**Product**
A benchtop bell jar reactor that grows carbon nanotubes from ethanol vapour on a small heated sample (chemical vapour deposition).

**Who needs it, and why**
- University and start-up labs that coat one chip at a time and have no room for a furnace line.
- One operator, several runs a day of 20 to 30 minutes each.

**Goals**
- Hold a 20 x 20 mm chip at any set temperature from 400 to 800 °C.
- Pump down to 0.1 mbar.
- Take 0.2 ml of ethanol, either as liquid before the run or as vapour during it, within two minutes.
- Refill with argon within five minutes; no air may reach a hot sample.
- Heating must be impossible with the jar off or the chamber vented.
- Two spare insulated current connections inside, for users' own fixtures.
- Inside walls cleaned between runs without tools.

**Must connect to**
- DC supply: 10 V, 40 A at most, M6 lugs. Its inhibit input (5 V, 10 mA, three-pole M8) stops it when the loop opens.
- Temperature display: 24 V out, 4 to 20 mA in, four-pole M8.
- Pump: 20 l/min, 1.3 Pa, KF16 flange (ISO 2861).
- Argon: 0.2 bar gauge, 1/4 inch tube.
- Ethanol vapour: 1/4 inch tube from a closed vessel at 20 °C.

**Limits**
- 450 mm wide, 350 mm deep, 550 mm high, hoses and leads apart.
- 12 kg at most, so that one person can move it.
- Survives a 20 N sideways knock on its tallest part.
- Indoor lab bench; ethanol, argon and soot inside.

**Business**
- 30 a year.
- Works cost up to 5,000 euros, without pump, supply and display.

---

**What the brief comes down to**

Full vacuum puts 0.101 MPa on jar and chamber. The heater must turn 10 V and at most 40 A into 800 °C. Everything near it that seals is rubber or plastic, so heat must stay at the sample. At 30 a year and 5,000 euros, tooling and motorised gas control are out: hands work the valves, and the operator sets the current.

**Getting 800 °C out of 10 volts**

1. *A slotted graphite plate, 40 x 25 x 2 mm.* A plain plate has about 0.006 ohm between its clamps (10 µΩm x 30 mm / 50 mm²), so 40 A would give only 10 W. Eight slots of 1.2 x 21.5 mm make a meander of about 0.29 ohm when hot. Two faces of 10 cm² at 75 kW/m² and an emissivity near 0.75 lose about 115 W at 800 °C, which takes 20 A. At 10 V the plate draws 35 A, inside the supply's limit. The meander runs 5 mm past the chip on both sides.

2. *Molybdenum jaws with graphite foil pads.* The jaws grow about as graphite does, and don't creep as steel would. The upper jaw is screwed home on the lower one, so the depth of its seat squeezes the pad from 1.5 to 1.25 mm, whatever the torque. Two alumina rods tie the jaws together during fitting, so the plate doesn't carry them.

3. *Thin stainless leaves between jaws and posts.* Each is 0.5 x 9 mm and about 18 mm long, or some 200 K/W. That passes about 2 W to the copper rod, and the leaf bends as the plate grows. A copper strip would carry current better, but also the heat to the seals. A bright shield under the plate keeps its glow off the floor.

**A jar that lifts off, and ports that don't**

4. *All ports in a steel chamber, none in the glass.* A ported jar would have to be unplumbed for each sample. The jar is a plain 144 mm borosilicate barrel, 5 mm thick and 195 mm high. Hoop compression is 0.101 x 72 / 5 = 1.5 MPa. The pull where the glass bends at its flange must still be worked out.

5. *No clamp on the jar.* Vacuum presses it down with 1.7 kN (0.101 MPa over 147.6 mm), and with no clamp it can lift if the gas pressure rises. The 5.33 mm seal ring is squeezed to 4.3 mm, a fifth, with the glass still 0.8 mm off the steel.

6. *A welded chamber: floor, collar, top flange.* Turned from solid it would start as 10.7 kg of stainless bar (174 mm x 57 mm) and cost accordingly. The floor is 12 mm thick inside the collar, so that the bolt holes, 9.5 mm deep with their points, stay blind. A rolled liner takes the soot and lifts out by hand.

7. *Four equal feedthroughs.* Two feed the heater, two are the spares. A 6 mm copper rod carries 40 A at 2.2 A/mm² in its thread root. PEEK rings insulate it, and a nut clamps its collar so that tightening a cable can't twist the heater.

**Keeping air off a hot sample**

8. *Bellows valves for pump, argon and vapour.* A packed stem could leak air as it wears; here a welded bellows seals and the spindle does the work. The plug lifts 1.5 mm in 1.5 turns.

9. *The vent takes argon, not air.* A tee in the argon line feeds a quarter-turn valve, so venting lets no air in. A 0.4 mm orifice holds the flow to about 1.3 l/min: 2.9 litres fill in a little over two minutes, and the pump keeps up.

10. *Vapour metered by a hole.* A 0.5 mm orifice passes about 2.6 mg/s from ethanol at 20 °C, so 0.2 ml (158 mg) takes a minute. It opens downward over the quartz crucible, which also takes the liquid dose.

11. *The vacuum itself is the interlock.* A lid switch would miss a vented chamber. A vacuum switch closes at 8 kPa, above ethanol's 5.9 kPa at 20 °C, and opens at 30 kPa. A cut-out on the chamber floor, in series, opens at 100 °C.

**Reading a live, hot plate**

12. *An infrared head above the dome.* A thermocouple would touch a live plate and be disturbed at each loading. The head looks through the glass from 18.7 mm above it. Its arm swings on a 9 mm post; a spring ball in a groove keeps the height while the clamp is slack. A 20 N knock at the top bends the post to 113 MPa at its holder (20 N x 405 mm / 71.6 mm³).

**A base that opens without opening a pipe**

13. *Three sheet parts.* A deck of 10 mm steel plate alone would weigh 8.3 kg; a 1.5 mm folded cover carries the chamber instead. A separate 3 mm rear panel holds the rear connections, so the floor tray comes off alone. Deck valves stand either side of the chamber, with 41 mm between knob and flange for fingers. The post stands behind the deck.

**How each family is made**

- Cover, tray, rear panel: laser and bend, powder coated. Play of 0.3 mm a side takes up paint and bends.
- Chamber: turned and milled 304, TIG welded; the jar's seat and groove are turned together after welding.
- Valve parts: mostly 316L, turned and milled, with bronze spindles, aluminium knobs and a PTFE liner in the vent valve; bellows laser welded to thin rims.
- Rods and posts: turned copper, the posts nickel plated. Insulators: turned, of PEEK in the feedthroughs and phenolic laminate at the rear terminals.
- Heater plate and jaws: milled. Leaves, shield and liner: 304 sheet, cut by laser, then bent or rolled.
- Jar and crucible: glass lathe, then annealed.
- Pipes: 1/4 inch 316L tube, sawn or bent.
- Terminal guard and vent handle: printed in PA12, since 30 a year won't pay for a mould.
- Stand: stainless post and arm, anodised aluminium clamps.
- Bought: fittings, gauge, vacuum switch, cut-out, infrared head, sockets, O-rings, screws.

**Order of assembly**

1. Weld the chamber, turn its seat, polish and leak test.
2. Fit feedthroughs and cut-out; bolt the chamber to the cover.
3. Make up the deck valves with their pipes aside, then lift them through the deck.
4. Slide on the fitted rear panel and tighten the ferrules.
5. Wire, test the insulation and close with the tray.
6. Fit gauge, vapour valve, shield and posts; build the heater aside and lay its leaves in the posts.
7. Add liner, crucible, seal and jar, then the stand, and aim the head.

**Check against the brief**

The changes called for below aren't in the model that follows yet, and hold up its release.

- Size: met within 450 x 350 x 550 mm; about 404 x 295 x 467 mm over screw heads and wing screw, with the arm over the jar or swung 40° aside for loading.
- Mass: open; 9.5 to 11 kg by estimate, which may leave only 1 kg for the changes. To be weighed with them.
- 400 to 800 °C on 10 V, 40 A: met by calculation for the plate, with 20 A. The chip runs cooler than the plate it lies on, so its own temperature and evenness are to be tested.
- 0.1 mbar: to be tested, with a finer gauge: the dial's marks are 20 mbar apart.
- Ethanol within two minutes: met by calculation, one minute as vapour with the pump valve open. Shut in and hot, the chamber can reach the vessel's 5.9 kPa, and the feed stops. As liquid it fits the crucible, but boils off below 5.9 kPa; a purge that stays above that must be worked out.
- Argon refill within five minutes: met by calculation, in two to three.
- No air on a hot sample: missed as a guarantee. No valve opens to the room, but a stopped pump or a worn packing in the vent valve could let air in. The switch also allows heating in 8 kPa of air, so an argon purge must come first. The operator must check that the gauge stands still. A bellows valve must replace the vent valve, and a valve at the pump's inlet must shut by itself when the pump stops.
- No heating when open or vented: met from 30 kPa up. The switch is no guard against a burn. A hot-surface sign by the jar must say how long plate and jaws take to cool enough to touch; that wait is to be measured after a run at full heat.
- Two spare connections: met inside the chamber; below the floor their rods have no cable or rear terminal, which the user must add. The rear panel must get two more terminals with cables; their room has to be worked out.
- Wall cleaning without tools: met; jar and liner lift off by hand.
- Connections: met, with M6, M8, KF16 and 1/4 inch.
- Runs of 20 to 30 minutes: not shown; pump-down, heating and cooling must be timed.
- Ethanol and soot inside: to be tested on the FKM rings and across the PEEK bushes.
- 20 N knock: post met at 113 MPa, under 304's yield of about 200; panel and tipping to be tested. The knock's 9.3 N m (20 N x 467 mm) comes close to the 10 N m that 9.5 kg holds on feet 107 mm from the middle. Feet 150 mm out, on bars, must raise that to 14 N m (9.5 kg x 9.81 x 0.15 m); the depth grows to about 320 mm, within the 350.
- Works cost: not costed; to be done before release. Hand valves, folded sheet, the welded chamber and printed parts serve it.

There is no implosion guard, so the user pumps down behind a shield. That can't stay: a steel mesh guard must cover the jar, with a hole for the infrared head's view.

Still open: nothing regulates temperature but the operator; the buyer must be asked whether that will do, or a controller must drive the supply. Full voltage heats the jaws far above their usual 500 °C or so, so the supply must be limited to little more than the 5.8 V (20 A x 0.29 ohm) that holds the plate at 800 °C. Venting must wait until the plate is below 100 °C, which the head, blind below 300 °C, can't show; the sign must give that wait too.

design.py (build123d, millimetres) builds the pieces and their assembly, and ends with product, the parts list, where each made piece names the folder of its shop programs. Its other words: bodies: what moves as one, the first standing still; joins: how the copies of a body hold; joints: a tree, each at 0 in the pose drawn; after: joints that move first; holds_by: the pair that keeps a setting, or hand, or load; lifts_off: kept on by its weight, or free to be pulled out; stops: copies that meet at the end of a range; loops: pins that close a linkage; couples: gears, screws, belts and cables; followers: pushed along until they touch; springs: their two ends; cables: drawn only; order: each copy with the way it comes from, and how far; show: about six seconds of the product at work; comes_out: pulls right out; along: threaded on before the wire is fixed; in_place: wound, tied or threaded where it sits; yearly: how many are made in a year; spec: the ratings, loads, sizes and flows of such a product; turn: leaves its place by turning; tools: tool points with their payload; harnesses: wires and cables with their ends, holds and runs, cut to length; fills: oil, gas, sand, potting or vacuum in a vessel, not drawn. Part 1 of 4:

FILE: design.py
"""Benchtop bell jar CVD system that grows carbon nanotubes from ethanol vapour."""

from math import atan2, cos, degrees, isclose, radians, sin, sqrt, tan

from build123d import *


# Broken edges, lead-ins of fits, and lead-ins of threads of 1 mm pitch
FINE_EDGE, EDGE, LEAD_IN, THREAD_LEAD = 0.2, 0.3, 0.5, 0.7

# Base
BASE_W, BASE_D, DECK_Z = 400, 265, 86
SHEET, BEND_R, RELIEF = 1.5, 1.5, 2
PANEL_T, PANEL_BEND_R, PANEL_FLANGE_W = 3, 3, 26
OVERHANG, COVER_CORNER = 12.5, 1.5
WALL_X, PANEL_Y, UNDER_DECK = BASE_W / 2 - SHEET, BASE_D / 2 - OVERHANG, DECK_Z - SHEET
SIDE_PLAY = 0.3  # at each side of chassis and rear panel in the cover
INNER_HALF, CORNER_DROP = WALL_X - SIDE_PLAY, 1
FOOT_D, FOOT_H, FOOT_X, FOOT_Y = 19, 7, 166, 107
FOOT_WEB, FOOT_SINK_D = 3, 9.5
FLANGE_W, FRONT_LIP, LIP_HALF = 20, 12, 191
TRAY_FLANGE_Y = (-105, 92)
LOW_SCREW_Z, SIDE_SCREW_Y, LIP_SCREW_X = 19, (-90, -4, 82), (-130, 0, 130)
PANEL_SCREW_Y, PANEL_SCREW_Z = 103, (LOW_SCREW_Z, 70)
AIR_SLOTS, AIR_SLOT_W, AIR_SLOT_PITCH, FLOOR_SLOT_L = 11, 4, 10, 70
PANEL_SLOT_L, PANEL_SLOT_X, PANEL_SLOT_Z = 14, -85, 73
M3_CLEAR, M4_CLEAR, CLINCH_HOLE = 3.4, 4.5, 5.4

# Chamber
DISC_D, DISC_T, DISC_RIM_R = 170, 4, 1
FLOOR_T = 12
FLOOR_Z = DECK_Z + FLOOR_T
COLLAR_D, COLLAR_WALL = 150, 4
COLLAR_BORE = COLLAR_D - 2 * COLLAR_WALL
SPIGOT_D = COLLAR_BORE - 0.1
FLANGE_D, FLANGE_T, FLANGE_Z, FLANGE_RIM_R = 174, 7, 143, 2
FLANGE_BORE, FLANGE_SPIGOT, JAR_SEAT, JAR_PLAY = 138, 3, 3, 1.5
HUB_D, HUB_FOOT_D, HUB_T = 166, 158, 2  # under the flange
COLLAR_Z = DECK_Z + DISC_T
COLLAR_H = FLANGE_Z - FLANGE_T - HUB_T - COLLAR_Z
SEAL_BORE, SEAL_CORD, GROOVE_W, GROOVE_DEPTH, GLASS_GAP = 142.24, 5.33, 6.2, 3.5, 0.8  # ring AS568-358, 75 Shore
SIDE_PORT_Z = 114
BOLT_CIRCLE, BOLT_THREAD, BOLT_DRILL = 124, 7, 8.5
BOLTS = [(BOLT_CIRCLE / 2 * x, BOLT_CIRCLE / 2 * y) for x, y in ((-1, 0), (0, -1), (1, 0), (0, 1))]  # the first takes the earth lug
BLIND_HOLES = [*BOLTS, (0, 0)]
FLOOR_PORTS = {"pump": (-22, -52), "gas": (22, -52), "gauge": (-55, 22), "vent": (55, -22), "switch": (55, 22)}
CUTOUT_D, CUTOUT_HEX, CUTOUT_H, CUTOUT_STUD, CUTOUT_DECK_HOLE = 16, 4, 12, 5.5, 26
TAB_W, TAB_T, TAB_L, TAB_PITCH = 4.8, 0.5, 7, 10
WELD_LIP_D, WELD_GROOVE_D, WELD_GROOVE_DEPTH = 8.4, 13.4, 1.5
LINER_D, LINER_T, LINER_H, LINER_SEAM, LINER_SLOT_W = FLANGE_BORE - 1, 0.5, 41.5, 2, 7  # the seam in degrees
SWITCH_STUB, SWITCH_AF, SWITCH_HEX, SWITCH_D, SWITCH_L = 19, 24, 10, 22, 50
SWITCH_CLOSES, SWITCH_OPENS = 8, 30  # kPa absolute
DIAPHRAGM_D, DIAPHRAGM_T, DIAPHRAGM_Z, SWITCH_STROKE, PLUNGER_D, PLUNGER_END = 16, 1, 25, 1, 3, 40

# Bell jar
JAR_D, JAR_WALL, JAR_H = 144, 5, 195
JAR_FLANGE_D, JAR_FLANGE_T, JAR_RIM_R = 160, 10, 2
JAR_BEVEL = 1
SHOULDER_R, CROWN_R = 92, 64
JAR_Z = FLANGE_Z - JAR_SEAT + GLASS_GAP  # as the vacuum seats it; when vented it stands 1 higher

# 1/4 inch twin-ferrule tube fitting, thread 7/16-20; lengths run outward from the tube's end
TUBE_D, TUBE_WALL, TUBE_BEND_R, TUBE_SOCKET = 6.35, 0.9, 15, 6.4
FIT_THREAD, FIT_PITCH, FIT_BORE = 11.11, 1.27, 4.8
FIT_END, CONE_START, CONE_ANGLE = 7.8, 5.2, 20
FERRULE_D, FERRULE_END = 9.2, 12.2
TUBE_NUT_AF, TUBE_NUT_START, TUBE_NUT_THREAD_END, INSERTION = 14.3, 2.5, 9.5, 15.2
FIT_AF, ELBOW_REACH, CAP_HEX = 12.7, 11.7, (-7.5, -1.2)
BULKHEAD_AF, BULKHEAD_HEX, BULKHEAD_IN, BULKHEAD_OUT, LOCK_NUT_T = 15.9, 5, 18.3, 9, 4.8
BULKHEAD_HOLE, RESTRICTOR_D, RESTRICTOR_T = 11.6, 0.4, 1
STUB_HOLE = 18  # passes a floor stub's captive nut, so that the chamber lifts off the deck
PFA_BORE, PFA_STRAIGHT, PFA_L, PFA_SAG = 3.95, 60, 145, 2
ELBOW_Z, REAR_LINE_Z, REAR_LINE_X, LINE_DROP_RUN = 32, 45, 172, 45

# Bellows valve; heights from the axis of the side valve's ports
VALVE_BLOCK, VALVE_TOP, VALVE_BOSS_D, VALVE_BOSS_TOP = 22, 8, 19, 9.5
VALVE_BOTTOM = -VALVE_BLOCK / 2
DIMPLE_D, DIMPLE_DEPTH, DIMPLE_Z = 1.5, 0.1, 0
VALVE_REACH = 11.8
VALVE_Z = UNDER_DECK - VALVE_BOSS_TOP
PORT_DROP = 8  # under the deck, ports and seat lie so much lower, to give a spanner room on the tube nuts
LINE_Z = VALVE_Z - PORT_DROP
DECK_VALVE_X, DECK_VALVE_Y, SIDE_VALVE_X, CAP_X = 120, -82, -106.5, 97
VALVES = {"pump": (-DECK_VALVE_X, DECK_VALVE_Y, VALVE_Z), "gas": (DECK_VALVE_X, DECK_VALVE_Y, VALVE_Z),
          "vapour": (SIDE_VALVE_X, 0, SIDE_PORT_Z)}
SEAT_Z, SEAT_D, SEAT_RELIEF, ORIFICE, VALVE_ROOM_D, LEDGE_Z = -1, 7.1, 0.6, 3.5, 10, 3.5
INLET_D, INLET_DROP, INLET_ANGLE, SEAT_HOLE_END, OUTLET_END = 3.3, 1.3, 21, -7.6, 4.4
NECK_THREAD, NECK_PITCH, NECK_HOLE = 15, 1, 15.5
PANEL_NUT_AF, PANEL_NUT_T, SPARE_NUT_Z = 18, 3, 13.5
GASKET_BORE, GASKET_CORD, GASKET_SEAT_D, GASKET_SEAT_DEPTH, GASKET_SPIGOT = 10, 1, 12.6, 0.75, 0.7
WELD_RING_T, WELD_RING_D, WELD_RING_BORE, WELD_RING_AF, WELD_RING_FLATS, DOG_H = 2, 13.8, 5.2, 11.1, 1.1, 1
BONNET_Z = LEDGE_Z + WELD_RING_T
NECK_THREAD_Z = BONNET_Z - 0.5
BONNET_D, BONNET_STEP, BONNET_TOP = 13.5, 18, 35.5
BONNET_BORE, BONNET_AF, BONNET_FLATS, SNIFF_D, SNIFF_Z = 11, 11, 5.5, 1.5, 19
GUIDE_AF, GUIDE_BORE, GUIDE_Z, GUIDE_TOP, GUIDE_PLAY = 9, 9.2, 22.4, 26.8, 0.1
STEM_D, STEM_Z, STEM_HEAD_Z, STEM_HEX_Z, STEM_TOP, STEM_CORNERS = 5, 1, 19.6, 20.6, 25, 10.1
T_SLOT_Z, T_SLOT_W, T_SLOT_H, THROAT_W, BUTTON_PLAY = 21.7, 6, 2, 4, 0.3
PLUG_AF, PLUG_STUD, PLUG_RELIEF, PLUG_NECK_D, BLEED_D, BLEED_Z = 8, 4, 1, 2.3, 1, 7
SEAT_RING, SEAT_CORD, PLUG_GROOVE, PLUG_LIP_D, PLUG_LIP_T, PLUG_TIP_D = 3, 1.5, 1.4, 3.8, 0.15, 2
STEM_HEAD_D, STEM_THREAD, STEM_DRILL = BONNET_BORE - GUIDE_PLAY, PLUG_STUD + 1, PLUG_STUD + 3
BELLOWS_D, BELLOWS_BORE, BELLOWS_FREE, BELLOWS_PLY, BELLOWS_FOLDS = 10.5, 5.5, 13.3, 0.06, 30
RIM_T, RIM_NECK_D, RIM_NECK_L = 0.3, 8.5, 1  # the weld rims of ring and stem
BELLOWS_Z, BELLOWS_TOP = BONNET_Z + RIM_NECK_L + RIM_T, STEM_HEAD_Z - RIM_NECK_L - RIM_T
LIFT, SPINDLE_THREAD, SPINDLE_PITCH, SPINDLE_ROOT = 1.5, 8, 1, 6.6
SPINDLE_COLLAR_D, SPINDLE_COLLAR_Z, SPINDLE_COLLAR_TOP, SPINDLE_TOP = 9, 25.5, 27, 47
KNOB_SEAT_Z, KNOB_SQUARE, SHANK_D, SHANK_TOP, SHANK_PLAY = 36.5, 4.5, 6, 40, 0.05
KNOB_D, KNOB_HUB_D, KNOB_Z, KNOB_RIM_Z, KNOB_TOP = 35, 22, 26.5, 39.5, 48
KNOB_CAP_D, KNOB_CAP_T, KNOB_CROWN_D, KNOB_BLEND = 26, 0.5, 28, 1
KNURL_Z, KNURL_TOP = 41, 45.5  # the rim's matt band
KNOB_BORE, KNOB_WELL_D, KNOB_NUT_Z, KNOB_THREAD, KNOB_THREAD_Z = 14, 12, 41.5, 4, 41.1

# Vent valve; heights from the axis of its ports
VENT = (152, 45, LINE_Z)
VENT_SHUT = -90  # clockwise from above, as the other valves shut
VENT_BOTTOM, VENT_PASSAGE, VENT_CORE_Z, VENT_THREAD_Z = -17, 3, -7.5, -9
VENT_POCKET_D, VENT_ROOF, VENT_LINER_Z, LINER_GRIP = 12, 6, -6, 0.1
VENT_PLUG_D, VENT_PLUG_Z, PLUG_GRIP, PLUG_FLOAT = 8, -7, 0.04, 0.15
KEY_AF, KEY_PLAY, KEY_Z = 10, 0.3, 4.5
FOLLOWER_T, PACKING_SPRINGS = 2, 4
PACKING_SPRING, PACKING_SPRING_FREE = (6.2, 12, 0.5, 0.65), 0.85  # bore, outside, thickness, fitted height; free height
FOLLOWER_Z = VENT_LINER_Z - FOLLOWER_T
GLAND_TOP = FOLLOWER_Z - PACKING_SPRINGS * PACKING_SPRING[3]
GLAND_THREAD, GLAND_PITCH, GLAND_RELIEF, GLAND_AF, GLAND_HEAD, GLAND_PIN_D = 14, 1, 1.5, 17, 4, 6
VENT_STEM_D, VENT_SQUARE, SQUARE_PLAY, STOP_PIN_Y = 6, 4.5, 0.3, 2
VENT_TOP, STOP_FLOOR, STOP_PIN_Z, STOP_PIN_D, STOP_PIN_L = 27.5, 24.5, 26, 2, 8
HANDLE_Z, HANDLE_TOP, HANDLE_HUB_D, HANDLE_RIDGE_R = 28, 44, 14, 6
HANDLE_L, HANDLE_ROOT_W, HANDLE_TIP_W, HANDLE_TAIL_Z, HANDLE_TIP_TOP = 26, 13, 8, 33.5, 39.5
VENT_STEM_TOP, HANDLE_SCREW_Z, HANDLE_SCREW_L, INSERT_D, INSERT_L, INSERT_Y = 39, 32, 4, 4, 4, 6.7

# Pump port, KF16 to ISO 2861; lengths from the rear panel's outer face
KF_D, KF_RIM, KF_ANGLE, KF_RECESS_D, KF_RECESS, KF_TUBE, KF_BORE, KF_BORE_DEPTH = 30, 3, 15, 17.2, 2.5, 20, 16, 22
KF_FACE, KF_COLLAR_D, KF_COLLAR_AF, KF_COLLAR_T, KF_NECK, KF_RUN_OUT, KF_IN = 30, 24, 22, 5, 7, 1.5, 9

# Feedthrough; heights from the chamber floor's top
HEATER_POST_X, SPARE_POST_X, SPARE_POST_Y = 36, 28, 38
FEEDS = [(-HEATER_POST_X, 0), (HEATER_POST_X, 0), (-SPARE_POST_X, SPARE_POST_Y), (SPARE_POST_X, SPARE_POST_Y)]
FEED_THREAD, FEED_PITCH, FEED_HOLE, FEED_DECK_HOLE = 14, 1, 14.2, 30
FEED_HEAD_D, FEED_HEAD_AF, FEED_HEAD_T, FEED_END = 26, 24, 4, -30
FEED_BORE, FEED_GLAND, FEED_STEP = 8, 10, -16
FACE_RING, FACE_CORD, FACE_SEAT_D, FACE_SEAT_DEPTH = 15, 2, 19.2, 1.5
ROD_RING, ROD_CORD, ROD_RING_ROOM = 5.5, 2.5, 3
ROD_D, ROD_TOP, ROD_END, ROD_THREAD_Z, ROD_NUT_Z = 6, 26, -53, -41, -43
ROD_COLLAR_D, ROD_COLLAR_T, SPACER_T, BUSH_TOP = 10, 2, 3, 6
RING_FLANGE_D, RING_FLANGE_T, CENTRING_END = 12.6, 2, -40
PRESSURE_TOP, ROD_COLLAR_Z = FEED_STEP - SPACER_T - ROD_RING_ROOM, FEED_END - RING_FLANGE_T - ROD_COLLAR_T
COUPLING_AF, COUPLING_TOP, COUPLING_END, COUPLING_HOLE, COUPLING_RELIEF = 17, -23, -38.5, 8.2, 2
COUPLING_FLOOR = ROD_COLLAR_Z - RING_FLANGE_T

# Heater
POST_D, POST_Z, HEATER_POST_TOP, SPARE_POST_TOP = 12, 110, 138, 150
POST_BORE, POST_SCREW_Z, POST_THREAD = 6.05, 117, 9
POST_SEAT = FLOOR_Z + ROD_TOP - POST_Z
HEATER_L, HEATER_W = 40, 25
HEATER_T, SLOT_W, SLOT_L, SLOT_PITCH, SLOTS = 2, 1.2, 21.5, 4, 8  # a meander from jaw to jaw, 0.29 ohm when hot
LEAF_T, LEAF_R, LEAF_STEP_X, LEAF_Z, LEAF_NECK, LEAF_SLOT_W, LEAF_SLOT = 0.5, 1, 26, 128, 9, 9.2, 1
JAW_X, JAW_W, JAW_L, JAW_SCREW_Y, JAW_SCREW_L, LOWER_JAW_T, UPPER_JAW_T = 18.5, 7, 40, 15.5, 12, 5, 8
JAW_PLAY, JAW_CORNER, HEATER_CORNER = 0.1, 1, 1.5
PAD_X, PAD_W, PAD_L, PAD_SEAT = 18, 4, 20, 0.75
PAD_T, PAD_FREE = 1.25, 1.5  # graphite foil, as squeezed and as sold
JAW_POCKET, JAW_BITE = LEAF_T + HEATER_T + PAD_T - PAD_SEAT, HEATER_L / 2 - JAW_X + JAW_W / 2
BITE_X = (HEATER_L - JAW_BITE) / 2
TIE_ROD_D, TIE_ROD_L, TIE_ROD_Y, TIE_ROD_HOLE, TIE_ROD_FLOAT = 3, 38, 8, 3.1, 0.25
TIE_ROD_DEPTH = TIE_ROD_L / 2 + TIE_ROD_FLOAT - JAW_X + JAW_W / 2
SLOT_MOUTHS = [((k - (SLOTS - 1) / 2) * SLOT_PITCH, (-1) ** k * HEATER_W / 2) for k in range(SLOTS)]
HEATER_Z = LEAF_Z + LEAF_T
POST_TOPS = 2 * [HEATER_POST_TOP + LEAF_T] + 2 * [SPARE_POST_TOP]
SHIELD_T, SHIELD_R, SHIELD_H, SHIELD_W, SHIELD_D, SHIELD_CORNER = 0.5, 1, 21, 40, 34, 3
SHIELD_LEG_W, SHIELD_LEG_Y, SHIELD_TOE_Y = 24, 21, 33
SHIELD_SCREWS, SHIELD_THREAD, SHIELD_DRILL = [(-6, 28), (6, 28)], 8, 9
SAMPLE, SAMPLE_T = 20, 0.525
CRUCIBLE_AT, CRUCIBLE_D, CRUCIBLE_H, CRUCIBLE_WALL, CRUCIBLE_SEAT = (-58.5, 0), 16, 11, 1.5, 1
CRUCIBLE_SEAT_D = CRUCIBLE_D + 0.5
DRIP_D, DRIP_BORE, DRIP_NOSE, DRIP_END_WALL = 0.5, 4.5, 3.5, 2.5  # the vapour stub's metering orifice and its end

# Gauge, size 63 with an R1/4 stem; its own frame has the origin on the stem's axis, behind the dial's middle
GAUGE_AT, GAUGE_TURN = (-149.5, 81, 153.5), 17
GAUGE_CASE_D, BEZEL_D, DIAL_D, GAUGE_OPENING, DIAL_OPENING = 62, 69, 60, 57, 52
GAUGE_BACK, GAUGE_FRONT, BEZEL_BACK, WINDOW_Y, DIAL_Y = 13, -19, -13, -15, -10
GAUGE_WALL, WINDOW_T, DIAL_T, WINDOW_SEAL_T, WINDOW_SQUEEZE = 0.6, 2, 0.6, 1.5, 0.3
WINDOW_SEAL_Y = WINDOW_Y + WINDOW_SEAL_T - WINDOW_SQUEEZE
FILL_PLUG_D, FILL_PLUG_H, FILL_PLUG_TIP, FILL_HOLE = 9, 7, 2, 6
POINTER_Y, POINTER_T, POINTER_HUB_D, POINTER_BOSS_D, POINTER_BOSS_H = -12.5, 0.5, 5, 4, 1
POINTER_EDGE = [(-14, 1.7), (-6, 1.7), (0, 1.1), (23, 0.3)]  # half widths, from tail to tip
GAUGE_SQUARE, GAUGE_SHOULDER, GAUGE_END = 14, -40, -56
PIPE_THREAD, PIPE_PITCH = 13.16, 1.337
CONNECTOR_AF, CONNECTOR_H, CONNECTOR_DEPTH = 19, 17.5, 11
TAPE_Z = DECK_Z + CONNECTOR_H
SCALE_ARC, SCALE_R, SCALE_TICKS, ZERO_ANGLE = 270, 25, 50, -45
LONG_TICK, SHORT_TICK, TICK_GROUP, TICK_DEPTH = (4.5, 0.7), (2, 0.35), 5, 0.3
GEAR_MODULE, PINION_TEETH, SECTOR_TEETH, GEAR_Y, GEAR_T = 0.2, 12, 144, -6.1, 1
SECTOR_Z = -GEAR_MODULE * (PINION_TEETH + SECTOR_TEETH) / 2
SECTOR_ARC = SCALE_ARC * PINION_TEETH / SECTOR_TEETH
BOURDON_R, BOURDON_ARC, BOURDON_W, BOURDON_T, BOURDON_WALL = 25, 270, 8, 2.4, 0.2
TAIL_PIN, TIP_PIN, BOURDON_PIVOT, ARBOR_D = (7, -19.5), (19, -6), (-10, 12), 1.2
PLATE_Y, PLATE_T, PLATE_Z, PLATE_H, LINK_W, PIVOT_PLAY = (-5, -8.3), 1, -9, 26, 2.6, 0.06
HAIR_Y, HAIR_W, HAIR_T, HAIR_PITCH, HAIR_TURNS = -7.5, 0.5, 0.06, 0.8, 5
HAIR_STUD_X = ARBOR_D + HAIR_T + HAIR_PITCH * HAIR_TURNS
DIAL_SCREWS = [(-4.7, -14), (4.7, -14)]

# Stand; its own frame has the origin on the post's axis at the arm's height, x along the arm
STAND_AT, STAND_TURN = (133, 138.5, 384.5), 37
STAND_D, STAND_Z = 9, 32
STAND_L = 435
HOLDER_W, HOLDER_BACK, HOLDER_Z, HOLDER_TOP, HOLDER_BEVEL, HOLDER_BORE = 28, 149, 27, 62, 5, 9.05
HOLDER_HOLES = [(x, z) for z in (34, 56) for x in (-9, 9)]
HOLDER_DRILL, HOLDER_THREAD, HOLDER_SCREW_Z, HOLDER_SCREW_L = 12, 9, (39, 55), 6
ARM_D, ARM_WALL, ARM_Y, ARM_FROM, ARM_TO = 6, 1.5, -12.5, -219, 11
CLAMP_H, BARREL_FROM, BARREL_TO, ARM_SCREW_X, STOP_COLLAR_L = 12, -32, -4, -15, 9
LUG_FROM, LUG_TO, LUG_FRONT, LUG_BACK, LUG_R, LUG_ROOT_R = -14, 7, -6.2, 10, 4, 1.6
CLAMP_BORE, ARM_BORE, STOP_COLLAR_EDGE = 9.1, 6.1, 1.3
THUMB_D, THUMB_T, THUMB_L, THUMB_Z, WING_SPAN, WING_H, WING_T, WING_R = 8, 4.5, 8, -1.5, 20, 10.5, 2, 3  # DIN 316
DETENT_Z, DETENT_W, DETENT_DEPTH, DETENT_L, DETENT_GAP, BALL_D, BALL_STROKE, BALL_PLAY = 2, 2, 0.5, 9, 0.2, 2.5, 0.8, 0.04
POST_GROOVE_Z = STAND_AT[2] + DETENT_Z - STAND_Z
INDEX_D, INDEX_L, INDEX_R, INDEX_OUT, INDEX_HOLE, NOTCH_W, NOTCH_L, NOTCH_DEPTH = 1.5, 6, 4.5, 2, 5, 1.55, 3.2, 3.2
HEAD_X, HEAD_L, HEAD_W, HEAD_H, HEAD_TOP = -194.5, 36, 28, 40, 10
HEAD_Y = ARM_Y - ARM_D / 2 - HEAD_W / 2
HEAD_SCREW_X, HEAD_HOLE_PITCH, HEAD_HOLE, HEAD_SINK = HEAD_X + 14, 19, 2.7, 3
HEAD_CORNER, HEAD_SINK_D, HEAD_PANEL, HEAD_PANEL_SHIFT = 1.2, 4.8, (0.6, 20, 36), 2
HEAD_GLAND_X, HEAD_GLAND_AF, HEAD_GLAND_H, GRUB_D, GRUB_TURN = HEAD_X - 10.5, 10, 5, 2.5, -30
LENS_X, LENS_D, LENS_T, LENS_SINK = HEAD_X + 5, 16, 3, 5
SADDLE_X, SADDLE_Z, SADDLE_T, SADDLE_CORNER = (-16, 4), (-24, 7), 10, 2  # about the head's screw
SADDLE_GAP, DOWEL_D, DOWEL_L, DOWEL_GRIP = 0.2, 2.5, 16, 0.02
SADDLE_GROOVE = ARM_D - SADDLE_GAP

# Rear connections
TERMINAL_X, TERMINAL_Z, TERMINAL_PITCH = -25, 50, 50  # the pair's middle
TERMINAL_HOLE, TERMINAL_BUSH_D, TERMINAL_BUSH_T, BUSH_PLAY = 10, 20, 4, 0.5
TERMINAL_COLLAR_AF, TERMINAL_COLLAR_T, TERMINAL_IN, TERMINAL_OUT, LEAD_NUT_T = 13, 4, 18, 18, 5.2
SOCKETS = [(66, 58), (38, 58), (-92, 52)]  # head, display, interlock, each with room for fingers round its plug
SOCKET_HOLE, SOCKET_OUT, SOCKET_IN = 8.5, 10, 9
SOCKET_AF, SOCKET_HEX, SOCKET_BORE, SOCKET_DEPTH, CONTACT_D, CONTACT_L = 11, 3, 5.6, 7, 1, 5.5  # M8 to IEC 61076-2-104
CONTACTS = {3: [(-1.7, 0), (1.7, 0), (0, 1.7)], 4: [(-1.7, -0.5), (1.7, -0.5), (-1.1, 1.45), (1.1, 1.45)]}
EARTH_X, EARTH_Z, EARTH_L, LUG_T = -120, 50, 20, 0.8
GUARD_W, GUARD_H, GUARD_D, GUARD_WALL, GUARD_R, GUARD_EDGE_R = 78, 28, 21, 2, 6, 3
GUARD_SCREW_X, GUARD_BOSS_D, GUARD_WELL_D, GUARD_WEB, GUARD_NOTCH_W, GUARD_NOTCH = 7.5, 13, 9, 3, 10, 15
CLIP_AT, CLIP_BORE, CLIP_T, CLIP_W, CLIP_REACH = (-85, 31), 13, 1, 10, 16
TIE_BASE, TIE_BASE_T, TIE_BRIDGE, TIE_BRIDGE_H, TIE_SLOT = 19, 1.5, 8, 4.5, (4, 1.5)
TIES = [(75, 62), (-55, 68)]

# Standard fasteners: head diameter, head height, socket; across flats, height; bore, outside, thickness
CAP_SCREW = {2.5: (4.5, 2.5, 2), 3: (5.5, 3, 2.5), 4: (7, 4, 3)}
BUTTON_SCREW = (7.6, 2.2, 2.5)
NUT = {4: (7, 3.2), 6: (10, 3), 8: (10, 2.5), 14: (21, 7)}
WASHER = {3: (3.2, 7, 0.5), 4: (4.3, 9, 0.8), 6: (6.4, 12, 1.6), 14: (15, 28, 2.5)}
SPRING_WASHER, DISC_LAND = (6.4, 12, 0.5), 0.3
LOCKING_RING_D, LOCKING_NUT_H = 6.6, 5

X, Y, Z = Vector(1, 0, 0), Vector(0, 1, 0), Vector(0, 0, 1)
ON_FACE = (Align.CENTER, Align.CENTER, Align.MIN)
DRILL_POINT = 0.3  # height of a 118 degree point, in diameters

# Pipes: the corners of each centre line, from tube end to tube end
ELBOWS = {name: Vector(*at, ELBOW_Z) for name, at in FLOOR_PORTS.items()}
GAUGE_FOOT = Vector(*GAUGE_AT[:2], ELBOW_Z)
ELBOW_WAY = {"pump": -X, "gas": X, "gauge": (GAUGE_FOOT - ELBOWS["gauge"]).normalized(), "vent": X, "switch": X}
ELBOW_ENDS = {name: at + ELBOW_WAY[name] * ELBOW_REACH for name, at in ELBOWS.items()}
RISER_X = (FLOOR_PORTS["gas"][0] + DECK_VALVE_X) / 2
PORTS = {**{name: Vector(VALVES[name]) - Z * PORT_DROP for name in ("pump", "gas")}, "vapour": Vector(VALVES["vapour"]), "vent": Vector(VENT)}
# The vent takes argon from a tee in the gas line, so that no handle lets air onto the hot plate
TEE = Vector(REAR_LINE_X, 0, REAR_LINE_Z)
TEE_WAYS = {"supply": Y, "gas": -Y, "vent": -X}
TEE_ENDS = {name: TEE + way * ELBOW_REACH for name, way in TEE_WAYS.items()}
# Both vent pipes come to the valve round a U, which gives where deck and tee don't agree
VENT_RUN_X, VENT_BACK_Y, VENT_FRONT_Y, VENT_LOOP_X = 130, 93, -45, 107


def chamber_pipe(name, side):
    start = ELBOW_ENDS[name]
    return [start, Vector(side * RISER_X, start.Y, ELBOW_Z), Vector(side * RISER_X, DECK_VALVE_Y, LINE_Z),
            PORTS[name] - X * side * VALVE_REACH]


def rear_pipe(name, side, end_y):
    x = side * REAR_LINE_X
    return [PORTS[name] + X * side * VALVE_REACH, Vector(x, DECK_VALVE_Y, LINE_Z),
            Vector(x, DECK_VALVE_Y + LINE_DROP_RUN, REAR_LINE_Z), Vector(x, end_y, REAR_LINE_Z)]


PIPES = {
    "Pump pipe": chamber_pipe("pump", -1),
    "Gas pipe": chamber_pipe("gas", 1),
    "Foreline pipe": rear_pipe("pump", -1, PANEL_Y - KF_IN),
    "Gas inlet pipe": rear_pipe("gas", 1, TEE_ENDS["gas"].Y),
    "Supply pipe": [TEE_ENDS["supply"], Vector(REAR_LINE_X, PANEL_Y - BULKHEAD_IN, REAR_LINE_Z)],
    "Gauge pipe": [ELBOW_ENDS["gauge"], GAUGE_FOOT, Vector(*GAUGE_AT[:2], DECK_Z - BULKHEAD_IN)],
    "Vent pipe": [ELBOW_ENDS["vent"], Vector(VENT_RUN_X, ELBOWS["vent"].Y, ELBOW_Z), Vector(VENT_RUN_X, VENT_BACK_Y, ELBOW_Z),
                  Vector(VENT[0], VENT_BACK_Y, LINE_Z), PORTS["vent"] + Y * VALVE_REACH],
    "Vent inlet pipe": [PORTS["vent"] - Y * VALVE_REACH, Vector(VENT[0], VENT_FRONT_Y, LINE_Z), Vector(VENT_LOOP_X, VENT_FRONT_Y, LINE_Z),
                        Vector(VENT_LOOP_X, TEE.Y, TEE.Z), TEE_ENDS["vent"]],
}


# Sketches and cutters that many pieces share

def outline(plane, *corners):
    """A face through corners (u, v), or (u, v, radius) for a rounded one."""
    with BuildSketch(plane) as sketch:
        Polygon(*[c[:2] for c in corners], align=None)
        for u, v, radius in [c for c in corners if len(c) == 3]:
            fillet(sketch.vertices().sort_by_distance((u, v, 0))[0], radius)
    return sketch.sketch


def half_section(*corners):
    """The (r, z) section of a turned piece."""
    return outline(Plane.XZ, *corners)


def bar(d, z0, z1, edge=0):
    """A round length along z, with both edges broken."""
    with BuildPart() as p:
        with Locations((0, 0, z0)):
            Cylinder(d / 2, z1 - z0, align=ON_FACE)
        if edge:
            chamfer(p.edges().filter_by(GeomType.CIRCLE), edge)
    return p.part


def threaded(d, shank, z0, z1):
    """A thread's length, chamfered at both ends down to its shank."""
    return bar(d, z0, z1, (d - shank) / 2)


def hexagon(af, z0, z1):
    """A hexagon along z with its corners turned off at 30 degrees."""
    corner, drop = 0.6 * af, 0.12 * af * tan(radians(30))
    with BuildPart() as p:
        with BuildSketch(Plane.XY.offset(z0)):
            RegularPolygon(af / 2, 6, major_radius=False)
        extrude(amount=z1 - z0)
        revolve(half_section((0, z0), (0.48 * af, z0), (corner, z0 + drop), (corner, z1 - drop), (0.48 * af, z1), (0, z1)),
                Axis.Z, mode=Mode.INTERSECT)
    return p.part


def toward(at, way, x=None):
    """The place whose z axis starts at a point and runs along a direction."""
    return Location(Plane(origin=at, z_dir=way, x_dir=x))


def drilled(at, way, d, depth, tap=0, tap_depth=0):
    """What a drill takes out, point included, and a tap after it."""
    mouth = [(tap / 2, 0), (tap / 2, tap_depth), (d / 2, tap_depth)] if tap else [(d / 2, 0)]
    with BuildPart() as p:
        revolve(half_section((0, 0), *mouth, (d / 2, depth), (0, depth + DRILL_POINT * d)), Axis.Z)
    return toward(at, way) * p.part


def bored(at, way, d, depth):
    """A hole with a flat end, or one that goes through."""
    return toward(at, way) * bar(d, 0, depth)


def flats(af, z0, z1):
    """What the mill takes off for two spanner flats."""
    with BuildPart() as p:
        with Locations((0, af, z0), (0, -af, z0)):
            Box(2 * af, af, z1 - z0, align=ON_FACE)
    return p.part


def key_socket(af, top, depth):
    with BuildPart() as p:
        with BuildSketch(Plane.XY.offset(top)):
            RegularPolygon(af / 2, 6, major_radius=False)
        extrude(amount=-depth)
    return p.part


def sunk(d, z0, z1, edge=EDGE):
    """A hole along z that goes through, with both mouths chamfered."""
    r = d / 2
    with BuildPart() as p:
        revolve(half_section((0, z0), (r + edge, z0), (r, z0 + edge), (r, z1 - edge), (r + edge, z1), (0, z1)), Axis.Z)
    return p.part


def rims(piece, *circles):
    """The round edges about z at each (diameter, height)."""
    return [edge for edge in piece.edges().filter_by(GeomType.CIRCLE) for d, z in circles
            if isclose(2 * edge.radius, d) and edge.arc_center == Z * z]


def make_ring(bore, d, length, edge=0):
    with BuildPart() as p:
        with BuildSketch():
            Circle(d / 2)
            Circle(bore / 2, mode=Mode.SUBTRACT)
        extrude(amount=length)
        if edge:
            chamfer(p.edges().filter_by(GeomType.CIRCLE), edge)
    return p.part


# Base

SIDE_SCREWS = [(y, LOW_SCREW_Z) for y in SIDE_SCREW_Y]
PANEL_SCREWS = [(PANEL_SCREW_Y, z) for z in PANEL_SCREW_Z]
FEET = [(x, y) for y in (-FOOT_Y, FOOT_Y) for x in (-FOOT_X, FOOT_X)]
HOLDER_BOLTS = [(STAND_AT[0] + x, z) for x, z in HOLDER_HOLES]
TERMINALS = [(TERMINAL_X + side * TERMINAL_PITCH / 2, TERMINAL_Z) for side in (-1, 1)]
LEAD_SCREWS = [CLIP_AT, *[(TERMINAL_X + side * GUARD_SCREW_X, TERMINAL_Z) for side in (-1, 1)]]
FLOOR_SLOTS = [((k - (AIR_SLOTS - 1) / 2) * AIR_SLOT_PITCH, 0) for k in range(AIR_SLOTS)]
PANEL_SLOTS = [(PANEL_SLOT_X + x, PANEL_SLOT_Z) for x, _ in FLOOR_SLOTS]
OUTER_R = BEND_R + SHEET
DECK_HOLES = {"feedthroughs": (FEED_DECK_HOLE, FEEDS), "floor stubs": (STUB_HOLE, list(FLOOR_PORTS.values())),
              "chamber bolts": (M4_CLEAR, BOLTS), "valves": (NECK_HOLE, [VALVES["pump"][:2], VALVES["gas"][:2], VENT[:2]]),
              "gauge connector": (BULKHEAD_HOLE, [GAUGE_AT[:2]]), "thermal cut-out": (CUTOUT_DECK_HOLE, [(0, 0)])}
REAR_HOLES = {"screws": (M4_CLEAR, [*[(x, LOW_SCREW_Z) for x in LIP_SCREW_X], *HOLDER_BOLTS, (EARTH_X, EARTH_Z)]),
              "bulkhead union": (BULKHEAD_HOLE, [(REAR_LINE_X, REAR_LINE_Z)]), "pump port": (NECK_HOLE, [(-REAR_LINE_X, REAR_LINE_Z)]),
              "terminals": (TERMINAL_HOLE, TERMINALS), "signal sockets": (SOCKET_HOLE, SOCKETS),
              "clinch nuts of clip and guard": (CLINCH_HOLE, LEAD_SCREWS)}


def make_cover():
    """Deck and sides: an inverted U that carries the chamber, valves and gauge."""
    w = BASE_W / 2
    with BuildPart() as p:
        extrude(outline(Plane.XZ, (-w, FOOT_H), (-WALL_X, FOOT_H), (-WALL_X, UNDER_DECK, BEND_R), (WALL_X, UNDER_DECK, BEND_R),
                        (WALL_X, FOOT_H), (w, FOOT_H), (w, DECK_Z, OUTER_R), (-w, DECK_Z, OUTER_R)), BASE_D / 2, both=True)
        fillet(p.edges().filter_by(Axis.X).group_by(Axis.Z)[0], COVER_CORNER)
        with BuildSketch(Plane.XY.offset(UNDER_DECK)):
            for d, places in DECK_HOLES.values():
                with Locations(*places):
                    Circle(d / 2)
        extrude(amount=SHEET, mode=Mode.SUBTRACT)
        with BuildSketch(Plane.YZ):
            with Locations(*SIDE_SCREWS, *PANEL_SCREWS):
                Circle(M4_CLEAR / 2)
        extrude(amount=w, both=True, mode=Mode.SUBTRACT)
    return p.part


def make_chassis():
    """Front and floor in one, with a lip under the deck and flanges for the cover and the rear panel.
    Air enters by the slots under the feedthroughs, and leaves by those of the rear panel."""
    front, back, floor, top = -PANEL_Y, PANEL_Y - PANEL_T, FOOT_H + SHEET, FOOT_H + FLANGE_W
    (y0, y1), root = TRAY_FLANGE_Y, INNER_HALF - OUTER_R
    with BuildPart() as p:
        extrude(outline(Plane.YZ, (front, FOOT_H, OUTER_R), (back, FOOT_H, OUTER_R), (back, top), (back - SHEET, top),
                        (back - SHEET, floor, BEND_R), (front + SHEET, floor, BEND_R), (front + SHEET, UNDER_DECK - SHEET, BEND_R),
                        (front + FRONT_LIP, UNDER_DECK - SHEET), (front + FRONT_LIP, UNDER_DECK), (front, UNDER_DECK, OUTER_R)),
                INNER_HALF, both=True)
        for side in (1, -1):
            # The floor stands back beside each side flange, and the lip clears the cover's bend
            extrude(outline(Plane.XY, (side * LIP_HALF, y0 - RELIEF), (side * WALL_X, y0 - RELIEF), (side * WALL_X, back),
                            (side * LIP_HALF, back)), top, dir=Z, mode=Mode.SUBTRACT)
            extrude(outline(Plane.XY.offset(UNDER_DECK), (side * LIP_HALF, front), (side * WALL_X, front), (side * WALL_X, 0),
                            (side * LIP_HALF, 0)), OUTER_R + CORNER_DROP, dir=-Z, mode=Mode.SUBTRACT)
            extrude(outline(Plane.XZ.offset(-y0), (side * LIP_HALF, FOOT_H), (side * INNER_HALF, FOOT_H, OUTER_R), (side * INNER_HALF, top),
                            (side * (root + BEND_R), top), (side * (root + BEND_R), floor, BEND_R), (side * LIP_HALF, floor)),
                    y1 - y0, dir=Y)
        with BuildSketch(Plane.YZ):
            with Locations(*SIDE_SCREWS):
                Circle(CLINCH_HOLE / 2)
        extrude(amount=WALL_X, both=True, mode=Mode.SUBTRACT)
        add([bored((x, back, LOW_SCREW_Z), -Y, CLINCH_HOLE, SHEET) for x in LIP_SCREW_X], mode=Mode.SUBTRACT)
        with BuildSketch(Plane.XY.offset(FOOT_H)):
            with Locations(*FEET):
                Circle(CLINCH_HOLE / 2)
            with Locations(*FLOOR_SLOTS):
                SlotOverall(FLOOR_SLOT_L, AIR_SLOT_W, rotation=90)
        extrude(amount=SHEET, mode=Mode.SUBTRACT)
    return p.part


def make_rear_panel():
    # Carries every connection, so that the chassis comes off alone, and is thick enough for a knock on the stand
    tip, inner, back, outer_r = PANEL_Y - PANEL_FLANGE_W, INNER_HALF - PANEL_T, PANEL_Y - PANEL_T, PANEL_BEND_R + PANEL_T
    with BuildPart() as p:
        extrude(outline(Plane.XY.offset(FOOT_H), (-INNER_HALF, tip), (-inner, tip), (-inner, back, PANEL_BEND_R), (inner, back, PANEL_BEND_R),
                        (inner, tip), (INNER_HALF, tip), (INNER_HALF, PANEL_Y, outer_r), (-INNER_HALF, PANEL_Y, outer_r)),
                UNDER_DECK - RELIEF - FOOT_H, dir=Z)
        with Locations((0, PANEL_Y - PANEL_T / 2, UNDER_DECK - RELIEF)):
            Box(2 * LIP_HALF, PANEL_T, RELIEF, align=ON_FACE)
        with BuildSketch(Plane.XZ.offset(-PANEL_Y)):
            for d, places in REAR_HOLES.values():
                with Locations(*places):
                    Circle(d / 2)
            with Locations(*PANEL_SLOTS):
                SlotOverall(PANEL_SLOT_L, AIR_SLOT_W, rotation=90)
        extrude(amount=PANEL_T, mode=Mode.SUBTRACT)
        with BuildSketch(Plane.YZ):
            with Locations(*PANEL_SCREWS):
                Circle(CLINCH_HOLE / 2)
        extrude(amount=WALL_X, both=True, mode=Mode.SUBTRACT)
    return p.part


def make_foot():
    with BuildPart() as p:
        revolve(half_section((FOOT_SINK_D / 2, 0), (FOOT_D / 2 - 0.5, 0, 2), (FOOT_D / 2, FOOT_H), (M4_CLEAR / 2, FOOT_H),
                             (M4_CLEAR / 2, FOOT_H - FOOT_WEB), (FOOT_SINK_D / 2, FOOT_H - FOOT_WEB)), Axis.Z)
    return p.part


# Chamber

def make_chamber_floor():
    """A disc with a spigot that centres the collar. Each stub is welded to a lip as thin as its own wall;
    every tapped hole is blind."""
    with BuildPart() as p:
        add(bar(DISC_D, 0, DISC_T))
        chamfer(rims(p, (DISC_D, 0)), EDGE)
        fillet(rims(p, (DISC_D, DISC_T)), DISC_RIM_R)
        add(bar(SPIGOT_D, 0, FLOOR_T, LEAD_IN))
        with Locations(*[(*at, FLOOR_T) for at in FEEDS]):
            CounterBoreHole(FEED_HOLE / 2, FACE_SEAT_D / 2, FACE_SEAT_DEPTH)
        with Locations(*FLOOR_PORTS.values()):
            Hole(TUBE_SOCKET / 2)
        with BuildSketch(Plane.XY.offset(FLOOR_T)):
            with Locations(*FLOOR_PORTS.values()):
                Circle(WELD_GROOVE_D / 2)
                Circle(WELD_LIP_D / 2, mode=Mode.SUBTRACT)
        extrude(amount=-WELD_GROOVE_DEPTH, mode=Mode.SUBTRACT)
        add(bored((*CRUCIBLE_AT, FLOOR_T), -Z, CRUCIBLE_SEAT_D, CRUCIBLE_SEAT), mode=Mode.SUBTRACT)
        add([drilled(at, Z, 3.3, BOLT_DRILL, 4, BOLT_THREAD) for at in BLIND_HOLES], mode=Mode.SUBTRACT)
        add([drilled((*at, FLOOR_T), -Z, 2.5, SHIELD_DRILL, 3, SHIELD_THREAD) for at in SHIELD_SCREWS], mode=Mode.SUBTRACT)
    return p.part


def make_collar():
    with BuildPart() as p:
        add(bar(COLLAR_D, 0, COLLAR_H))
        add(sunk(COLLAR_BORE, 0, COLLAR_H, LEAD_IN), mode=Mode.SUBTRACT)
        with BuildSketch(Plane.YZ):
            with Locations((0, SIDE_PORT_Z - COLLAR_Z)):
                Circle(TUBE_SOCKET / 2)
        extrude(amount=COLLAR_D, both=True, mode=Mode.SUBTRACT)
    return p.part


def make_top_flange():
    """The vacuum squeezes the ring by a fifth, which leaves the glass clear of the seat; the groove is too small to swallow it.
    The recess centres the jar, and the hub stiffens the flange under the groove."""
    seat, foot = FLANGE_T - JAR_SEAT, -HUB_T - FLANGE_SPIGOT
    with BuildPart() as p:
        add(bar(FLANGE_D, 0, FLANGE_T))
        fillet(rims(p, (FLANGE_D, 0), (FLANGE_D, FLANGE_T)), FLANGE_RIM_R)
        revolve(half_section((0, -HUB_T), (HUB_FOOT_D / 2, -HUB_T), (HUB_D / 2, 0), (0, 0)), Axis.Z)
        add(bar(SPIGOT_D, foot, seat, EDGE))
        add(bar(JAR_FLANGE_D + JAR_PLAY, seat, FLANGE_T), mode=Mode.SUBTRACT)
        chamfer(rims(p, (JAR_FLANGE_D + JAR_PLAY, FLANGE_T)), LEAD_IN)
        add(sunk(FLANGE_BORE, foot, seat), mode=Mode.SUBTRACT)
        with BuildSketch(Plane.XY.offset(seat)):
            Circle(SEAL_BORE / 2 + GROOVE_W)
            Circle(SEAL_BORE / 2, mode=Mode.SUBTRACT)
        extrude(amount=-GROOVE_DEPTH, mode=Mode.SUBTRACT)
    return p.part


def make_chamber_liner():
    """A rolled band that takes the soot and lifts out for cleaning; its slots drop over the side stubs."""
    with BuildPart() as p:
        with BuildSketch(Plane.XZ.rotated((0, 0, LINER_SEAM / 2 - 90))):
            with Locations((LINER_D / 2, 0)):
                Rectangle(LINER_T, LINER_H, align=(Align.MAX, Align.MIN))
        revolve(axis=Axis.Z, revolution_arc=360 - LINER_SEAM)
        with BuildSketch(Plane.YZ):
            SlotCenterPoint((0, 0), (0, SIDE_PORT_Z - FLOOR_Z), LINER_SLOT_W)
        extrude(amount=LINER_D, both=True, mode=Mode.SUBTRACT)
    return p.part


SHOULDER_X = JAR_D / 2 - SHOULDER_R
SHOULDER_Z = JAR_H - CROWN_R - sqrt((SHOULDER_R - CROWN_R) ** 2 - SHOULDER_X ** 2)
SHOULDER_ANGLE = degrees(atan2(JAR_H - CROWN_R - SHOULDER_Z, -SHOULDER_X))


def make_bell_jar():
    """A barrel of even wall, closed by a shoulder and a crown, on a ground flange whose bevel keeps it from chipping."""
    with BuildPart() as p:
        with BuildSketch(Plane.XZ) as section:
            with BuildLine():
                for wall in (0, JAR_WALL):
                    CenterArc((SHOULDER_X, SHOULDER_Z), SHOULDER_R - wall, 0, SHOULDER_ANGLE)
                    CenterArc((0, JAR_H - CROWN_R), CROWN_R - wall, SHOULDER_ANGLE, 90 - SHOULDER_ANGLE)
                Line((0, JAR_H), (0, JAR_H - JAR_WALL))
                Polyline((JAR_D / 2 - JAR_WALL, SHOULDER_Z), (JAR_D / 2 - JAR_WALL, 0), (JAR_FLANGE_D / 2, 0),
                         (JAR_FLANGE_D / 2, JAR_FLANGE_T), (JAR_D / 2, JAR_FLANGE_T), (JAR_D / 2, SHOULDER_Z))
            make_face()
            for d, radius in ((JAR_D, JAR_WALL), (JAR_FLANGE_D, JAR_RIM_R)):
                fillet(section.vertices().sort_by_distance((d / 2, JAR_FLANGE_T, 0))[0], radius)
            chamfer(section.vertices().sort_by_distance((JAR_FLANGE_D / 2, 0, 0))[0], JAR_BEVEL)
        revolve(axis=Axis.Z)
    return p.part

def make_crucible():
    r, wall = CRUCIBLE_D / 2, CRUCIBLE_WALL
    with BuildPart() as p:
        revolve(half_section((0, 0), (r, 0, 2 * wall), (r, CRUCIBLE_H), (r - wall, CRUCIBLE_H), (r - wall, wall, wall), (0, wall)), Axis.Z)
    return p.part


TUBE_BORE = TUBE_D - 2 * TUBE_WALL
STUB_Z, STUB_X, DRIP_X = ELBOW_Z + ELBOW_REACH, LINER_D / 2 - 1.5, CRUCIBLE_AT[0] + DRIP_NOSE
DRIP_L = DRIP_X - SIDE_VALVE_X - VALVE_REACH


def make_floor_stub():
    return make_ring(TUBE_BORE, TUBE_D, FLOOR_Z - STUB_Z)


def make_vapour_stub():
    """Its inner end is blind but for an orifice, which meters the vapour from a closed vessel at 20 C: 2.6 mg a second,
    or 0.2 ml of ethanol a minute. It opens downward, so that the crucible catches what has condensed."""
    with BuildPart() as p:
        add(bar(TUBE_D, 0, DRIP_L, FINE_EDGE))
        add(drilled(Z * DRIP_L, -Z, DRIP_BORE, DRIP_L - DRIP_END_WALL), mode=Mode.SUBTRACT)
        add(bored(Z * DRIP_NOSE, X, DRIP_D, TUBE_D), mode=Mode.SUBTRACT)
    return p.part


def make_spare_stub():
    return make_ring(TUBE_BORE, TUBE_D, CAP_X - STUB_X)


# Feedthroughs and heater

INSULATOR_D, INSULATOR_BORE = FEED_GLAND - 0.1, ROD_D + 0.1


def make_feedthrough_housing():
    """Its head closes the seat of a ring in the floor, inside the chamber; the gland opens downward."""
    with BuildPart() as p:
        add(bar(FEED_THREAD, FEED_END, FEED_HEAD_T, THREAD_LEAD))
        add(bar(FEED_HEAD_D, 0, FEED_HEAD_T, EDGE))
        revolve(half_section((0, FEED_END), (FEED_GLAND / 2 + 0.4, FEED_END), (FEED_GLAND / 2, FEED_END + 1.1),
                             (FEED_GLAND / 2, FEED_STEP), (0, FEED_STEP)), Axis.Z, mode=Mode.SUBTRACT)
        add(sunk(FEED_BORE, FEED_STEP, FEED_HEAD_T), mode=Mode.SUBTRACT)
        add(flats(FEED_HEAD_AF, 0, FEED_HEAD_T), mode=Mode.SUBTRACT)
    return p.part


def make_feedthrough_rod():
    with BuildPart() as p:
        add(bar(ROD_D, ROD_END, ROD_TOP, THREAD_LEAD))
        add(bar(ROD_COLLAR_D, ROD_COLLAR_Z, ROD_COLLAR_Z + ROD_COLLAR_T))
    return p.part


def make_insulating_bush():
    with BuildPart() as p:
        add(bar(FEED_BORE - 0.1, FEED_STEP - SPACER_T, BUSH_TOP, EDGE))
        add(bar(INSULATOR_D, FEED_STEP - SPACER_T, FEED_STEP, FINE_EDGE))
        add(sunk(INSULATOR_BORE, FEED_STEP - SPACER_T, BUSH_TOP, FINE_EDGE), mode=Mode.SUBTRACT)
    return p.part


def make_centring_ring():
    """Keeps the rod off the coupling nut, and passes the nut's thrust to the rod's collar."""
    with BuildPart() as p:
        add(bar(RING_FLANGE_D, COUPLING_FLOOR, ROD_COLLAR_Z, FINE_EDGE))
        add(bar(FEED_BORE - 0.1, CENTRING_END, ROD_COLLAR_Z, EDGE))
        add(sunk(INSULATOR_BORE, CENTRING_END, ROD_COLLAR_Z, FINE_EDGE), mode=Mode.SUBTRACT)
    return p.part


def make_pressure_ring():
    """Closes the rod ring's groove; its flange lies between the housing's end and the rod's collar."""
    end = FEED_END - RING_FLANGE_T
    with BuildPart() as p:
        add(bar(INSULATOR_D, end, PRESSURE_TOP, FINE_EDGE))
        add(bar(RING_FLANGE_D, end, FEED_END))
        chamfer(rims(p, (RING_FLANGE_D, end)), FINE_EDGE)
        add(sunk(INSULATOR_BORE, end, PRESSURE_TOP, FINE_EDGE), mode=Mode.SUBTRACT)
    return p.part


def make_coupling_nut():
    """At 2.5 N m it clamps the rod's collar between the two rings, so that no screw or cable turns the rod and cracks the heater."""
    with BuildPart() as p:
        add(hexagon(COUPLING_AF, COUPLING_END, COUPLING_TOP))
        add(bar(FEED_THREAD, COUPLING_FLOOR, COUPLING_TOP), mode=Mode.SUBTRACT)
        add(bar(FEED_THREAD + 0.3, COUPLING_FLOOR, COUPLING_FLOOR + COUPLING_RELIEF), mode=Mode.SUBTRACT)
        add(bar(COUPLING_HOLE, COUPLING_END, COUPLING_FLOOR), mode=Mode.SUBTRACT)
        chamfer(rims(p, (COUPLING_HOLE, COUPLING_END)), EDGE)
    return p.part


def electrode_post(top):
    """Sits on a rod's end. The tapped hole runs through into the bore, so that the vented screw vents both."""
    height = top - POST_Z
    with BuildPart() as p:
        add(bar(POST_D, 0, height, LEAD_IN))
        add(bar(POST_BORE, 0, POST_SEAT), mode=Mode.SUBTRACT)
        chamfer(rims(p, (POST_BORE, 0)), EDGE)
        add(drilled((0, 0, height), -Z, 2.5, height - POST_SEAT, 3, POST_THREAD), mode=Mode.SUBTRACT)
        add(bored((0, 0, POST_SCREW_Z - POST_Z), -Y, 3, POST_D), mode=Mode.SUBTRACT)
    return p.part


def make_heater_post():
    """The leaf lies in a slot across its top, so that the screw's torque doesn't reach the plate."""
    with BuildPart() as p:
        add(electrode_post(HEATER_POST_TOP + LEAF_SLOT))
        with Locations((0, 0, HEATER_POST_TOP - POST_Z)):
            Box(2 * POST_D, LEAF_SLOT_W, LEAF_SLOT, align=ON_FACE, mode=Mode.SUBTRACT)
    return p.part


def make_spare_post():
    return electrode_post(SPARE_POST_TOP)


def make_heater_leaf():
    """A Z of thin stainless steel: it carries the current to the underside of the plate's end, and gives as the plate grows.
    At 210 K/W it lets about 2 W of the jaws' heat through to the rod and its seal."""
    tip, tail = JAW_X - JAW_W / 2, HEATER_POST_X + POST_D / 2
    with BuildPart() as p:
        extrude(outline(Plane.XZ, (tip, LEAF_Z), (LEAF_STEP_X + LEAF_T, LEAF_Z, LEAF_R + LEAF_T),
                        (LEAF_STEP_X + LEAF_T, HEATER_POST_TOP, LEAF_R), (tail, HEATER_POST_TOP), (tail, HEATER_POST_TOP + LEAF_T),
                        (LEAF_STEP_X, HEATER_POST_TOP + LEAF_T, LEAF_R + LEAF_T), (LEAF_STEP_X, HEATER_Z, LEAF_R), (tip, HEATER_Z)),
                LEAF_NECK / 2, both=True)
        with BuildSketch(Plane.XY.offset(LEAF_Z)):
            with Locations((BITE_X, 0)):
                RectangleRounded(JAW_BITE, HEATER_W, HEATER_CORNER)
        extrude(amount=LEAF_T)
        with Locations((HEATER_POST_X, 0, HEATER_POST_TOP)):
            Hole(M3_CLEAR / 2)
    return p.part


def jaw(thickness, hole):
    with BuildPart() as p:
        with BuildSketch():
            RectangleRounded(JAW_W, JAW_L, JAW_CORNER)
            with Locations((0, JAW_SCREW_Y), (0, -JAW_SCREW_Y)):
                Circle(hole / 2, mode=Mode.SUBTRACT)
        extrude(amount=thickness)
    return p.part


def make_lower_jaw():
    """Two alumina rods slide in its inner face. They tie it to the other jaw, so that the graphite carries neither as it is fitted."""
    with BuildPart() as p:
        add(jaw(LOWER_JAW_T, 3))
        add([bored((-JAW_W / 2, y, LOWER_JAW_T / 2), X, TIE_ROD_HOLE, TIE_ROD_DEPTH) for y in (-TIE_ROD_Y, TIE_ROD_Y)], mode=Mode.SUBTRACT)
    return p.part
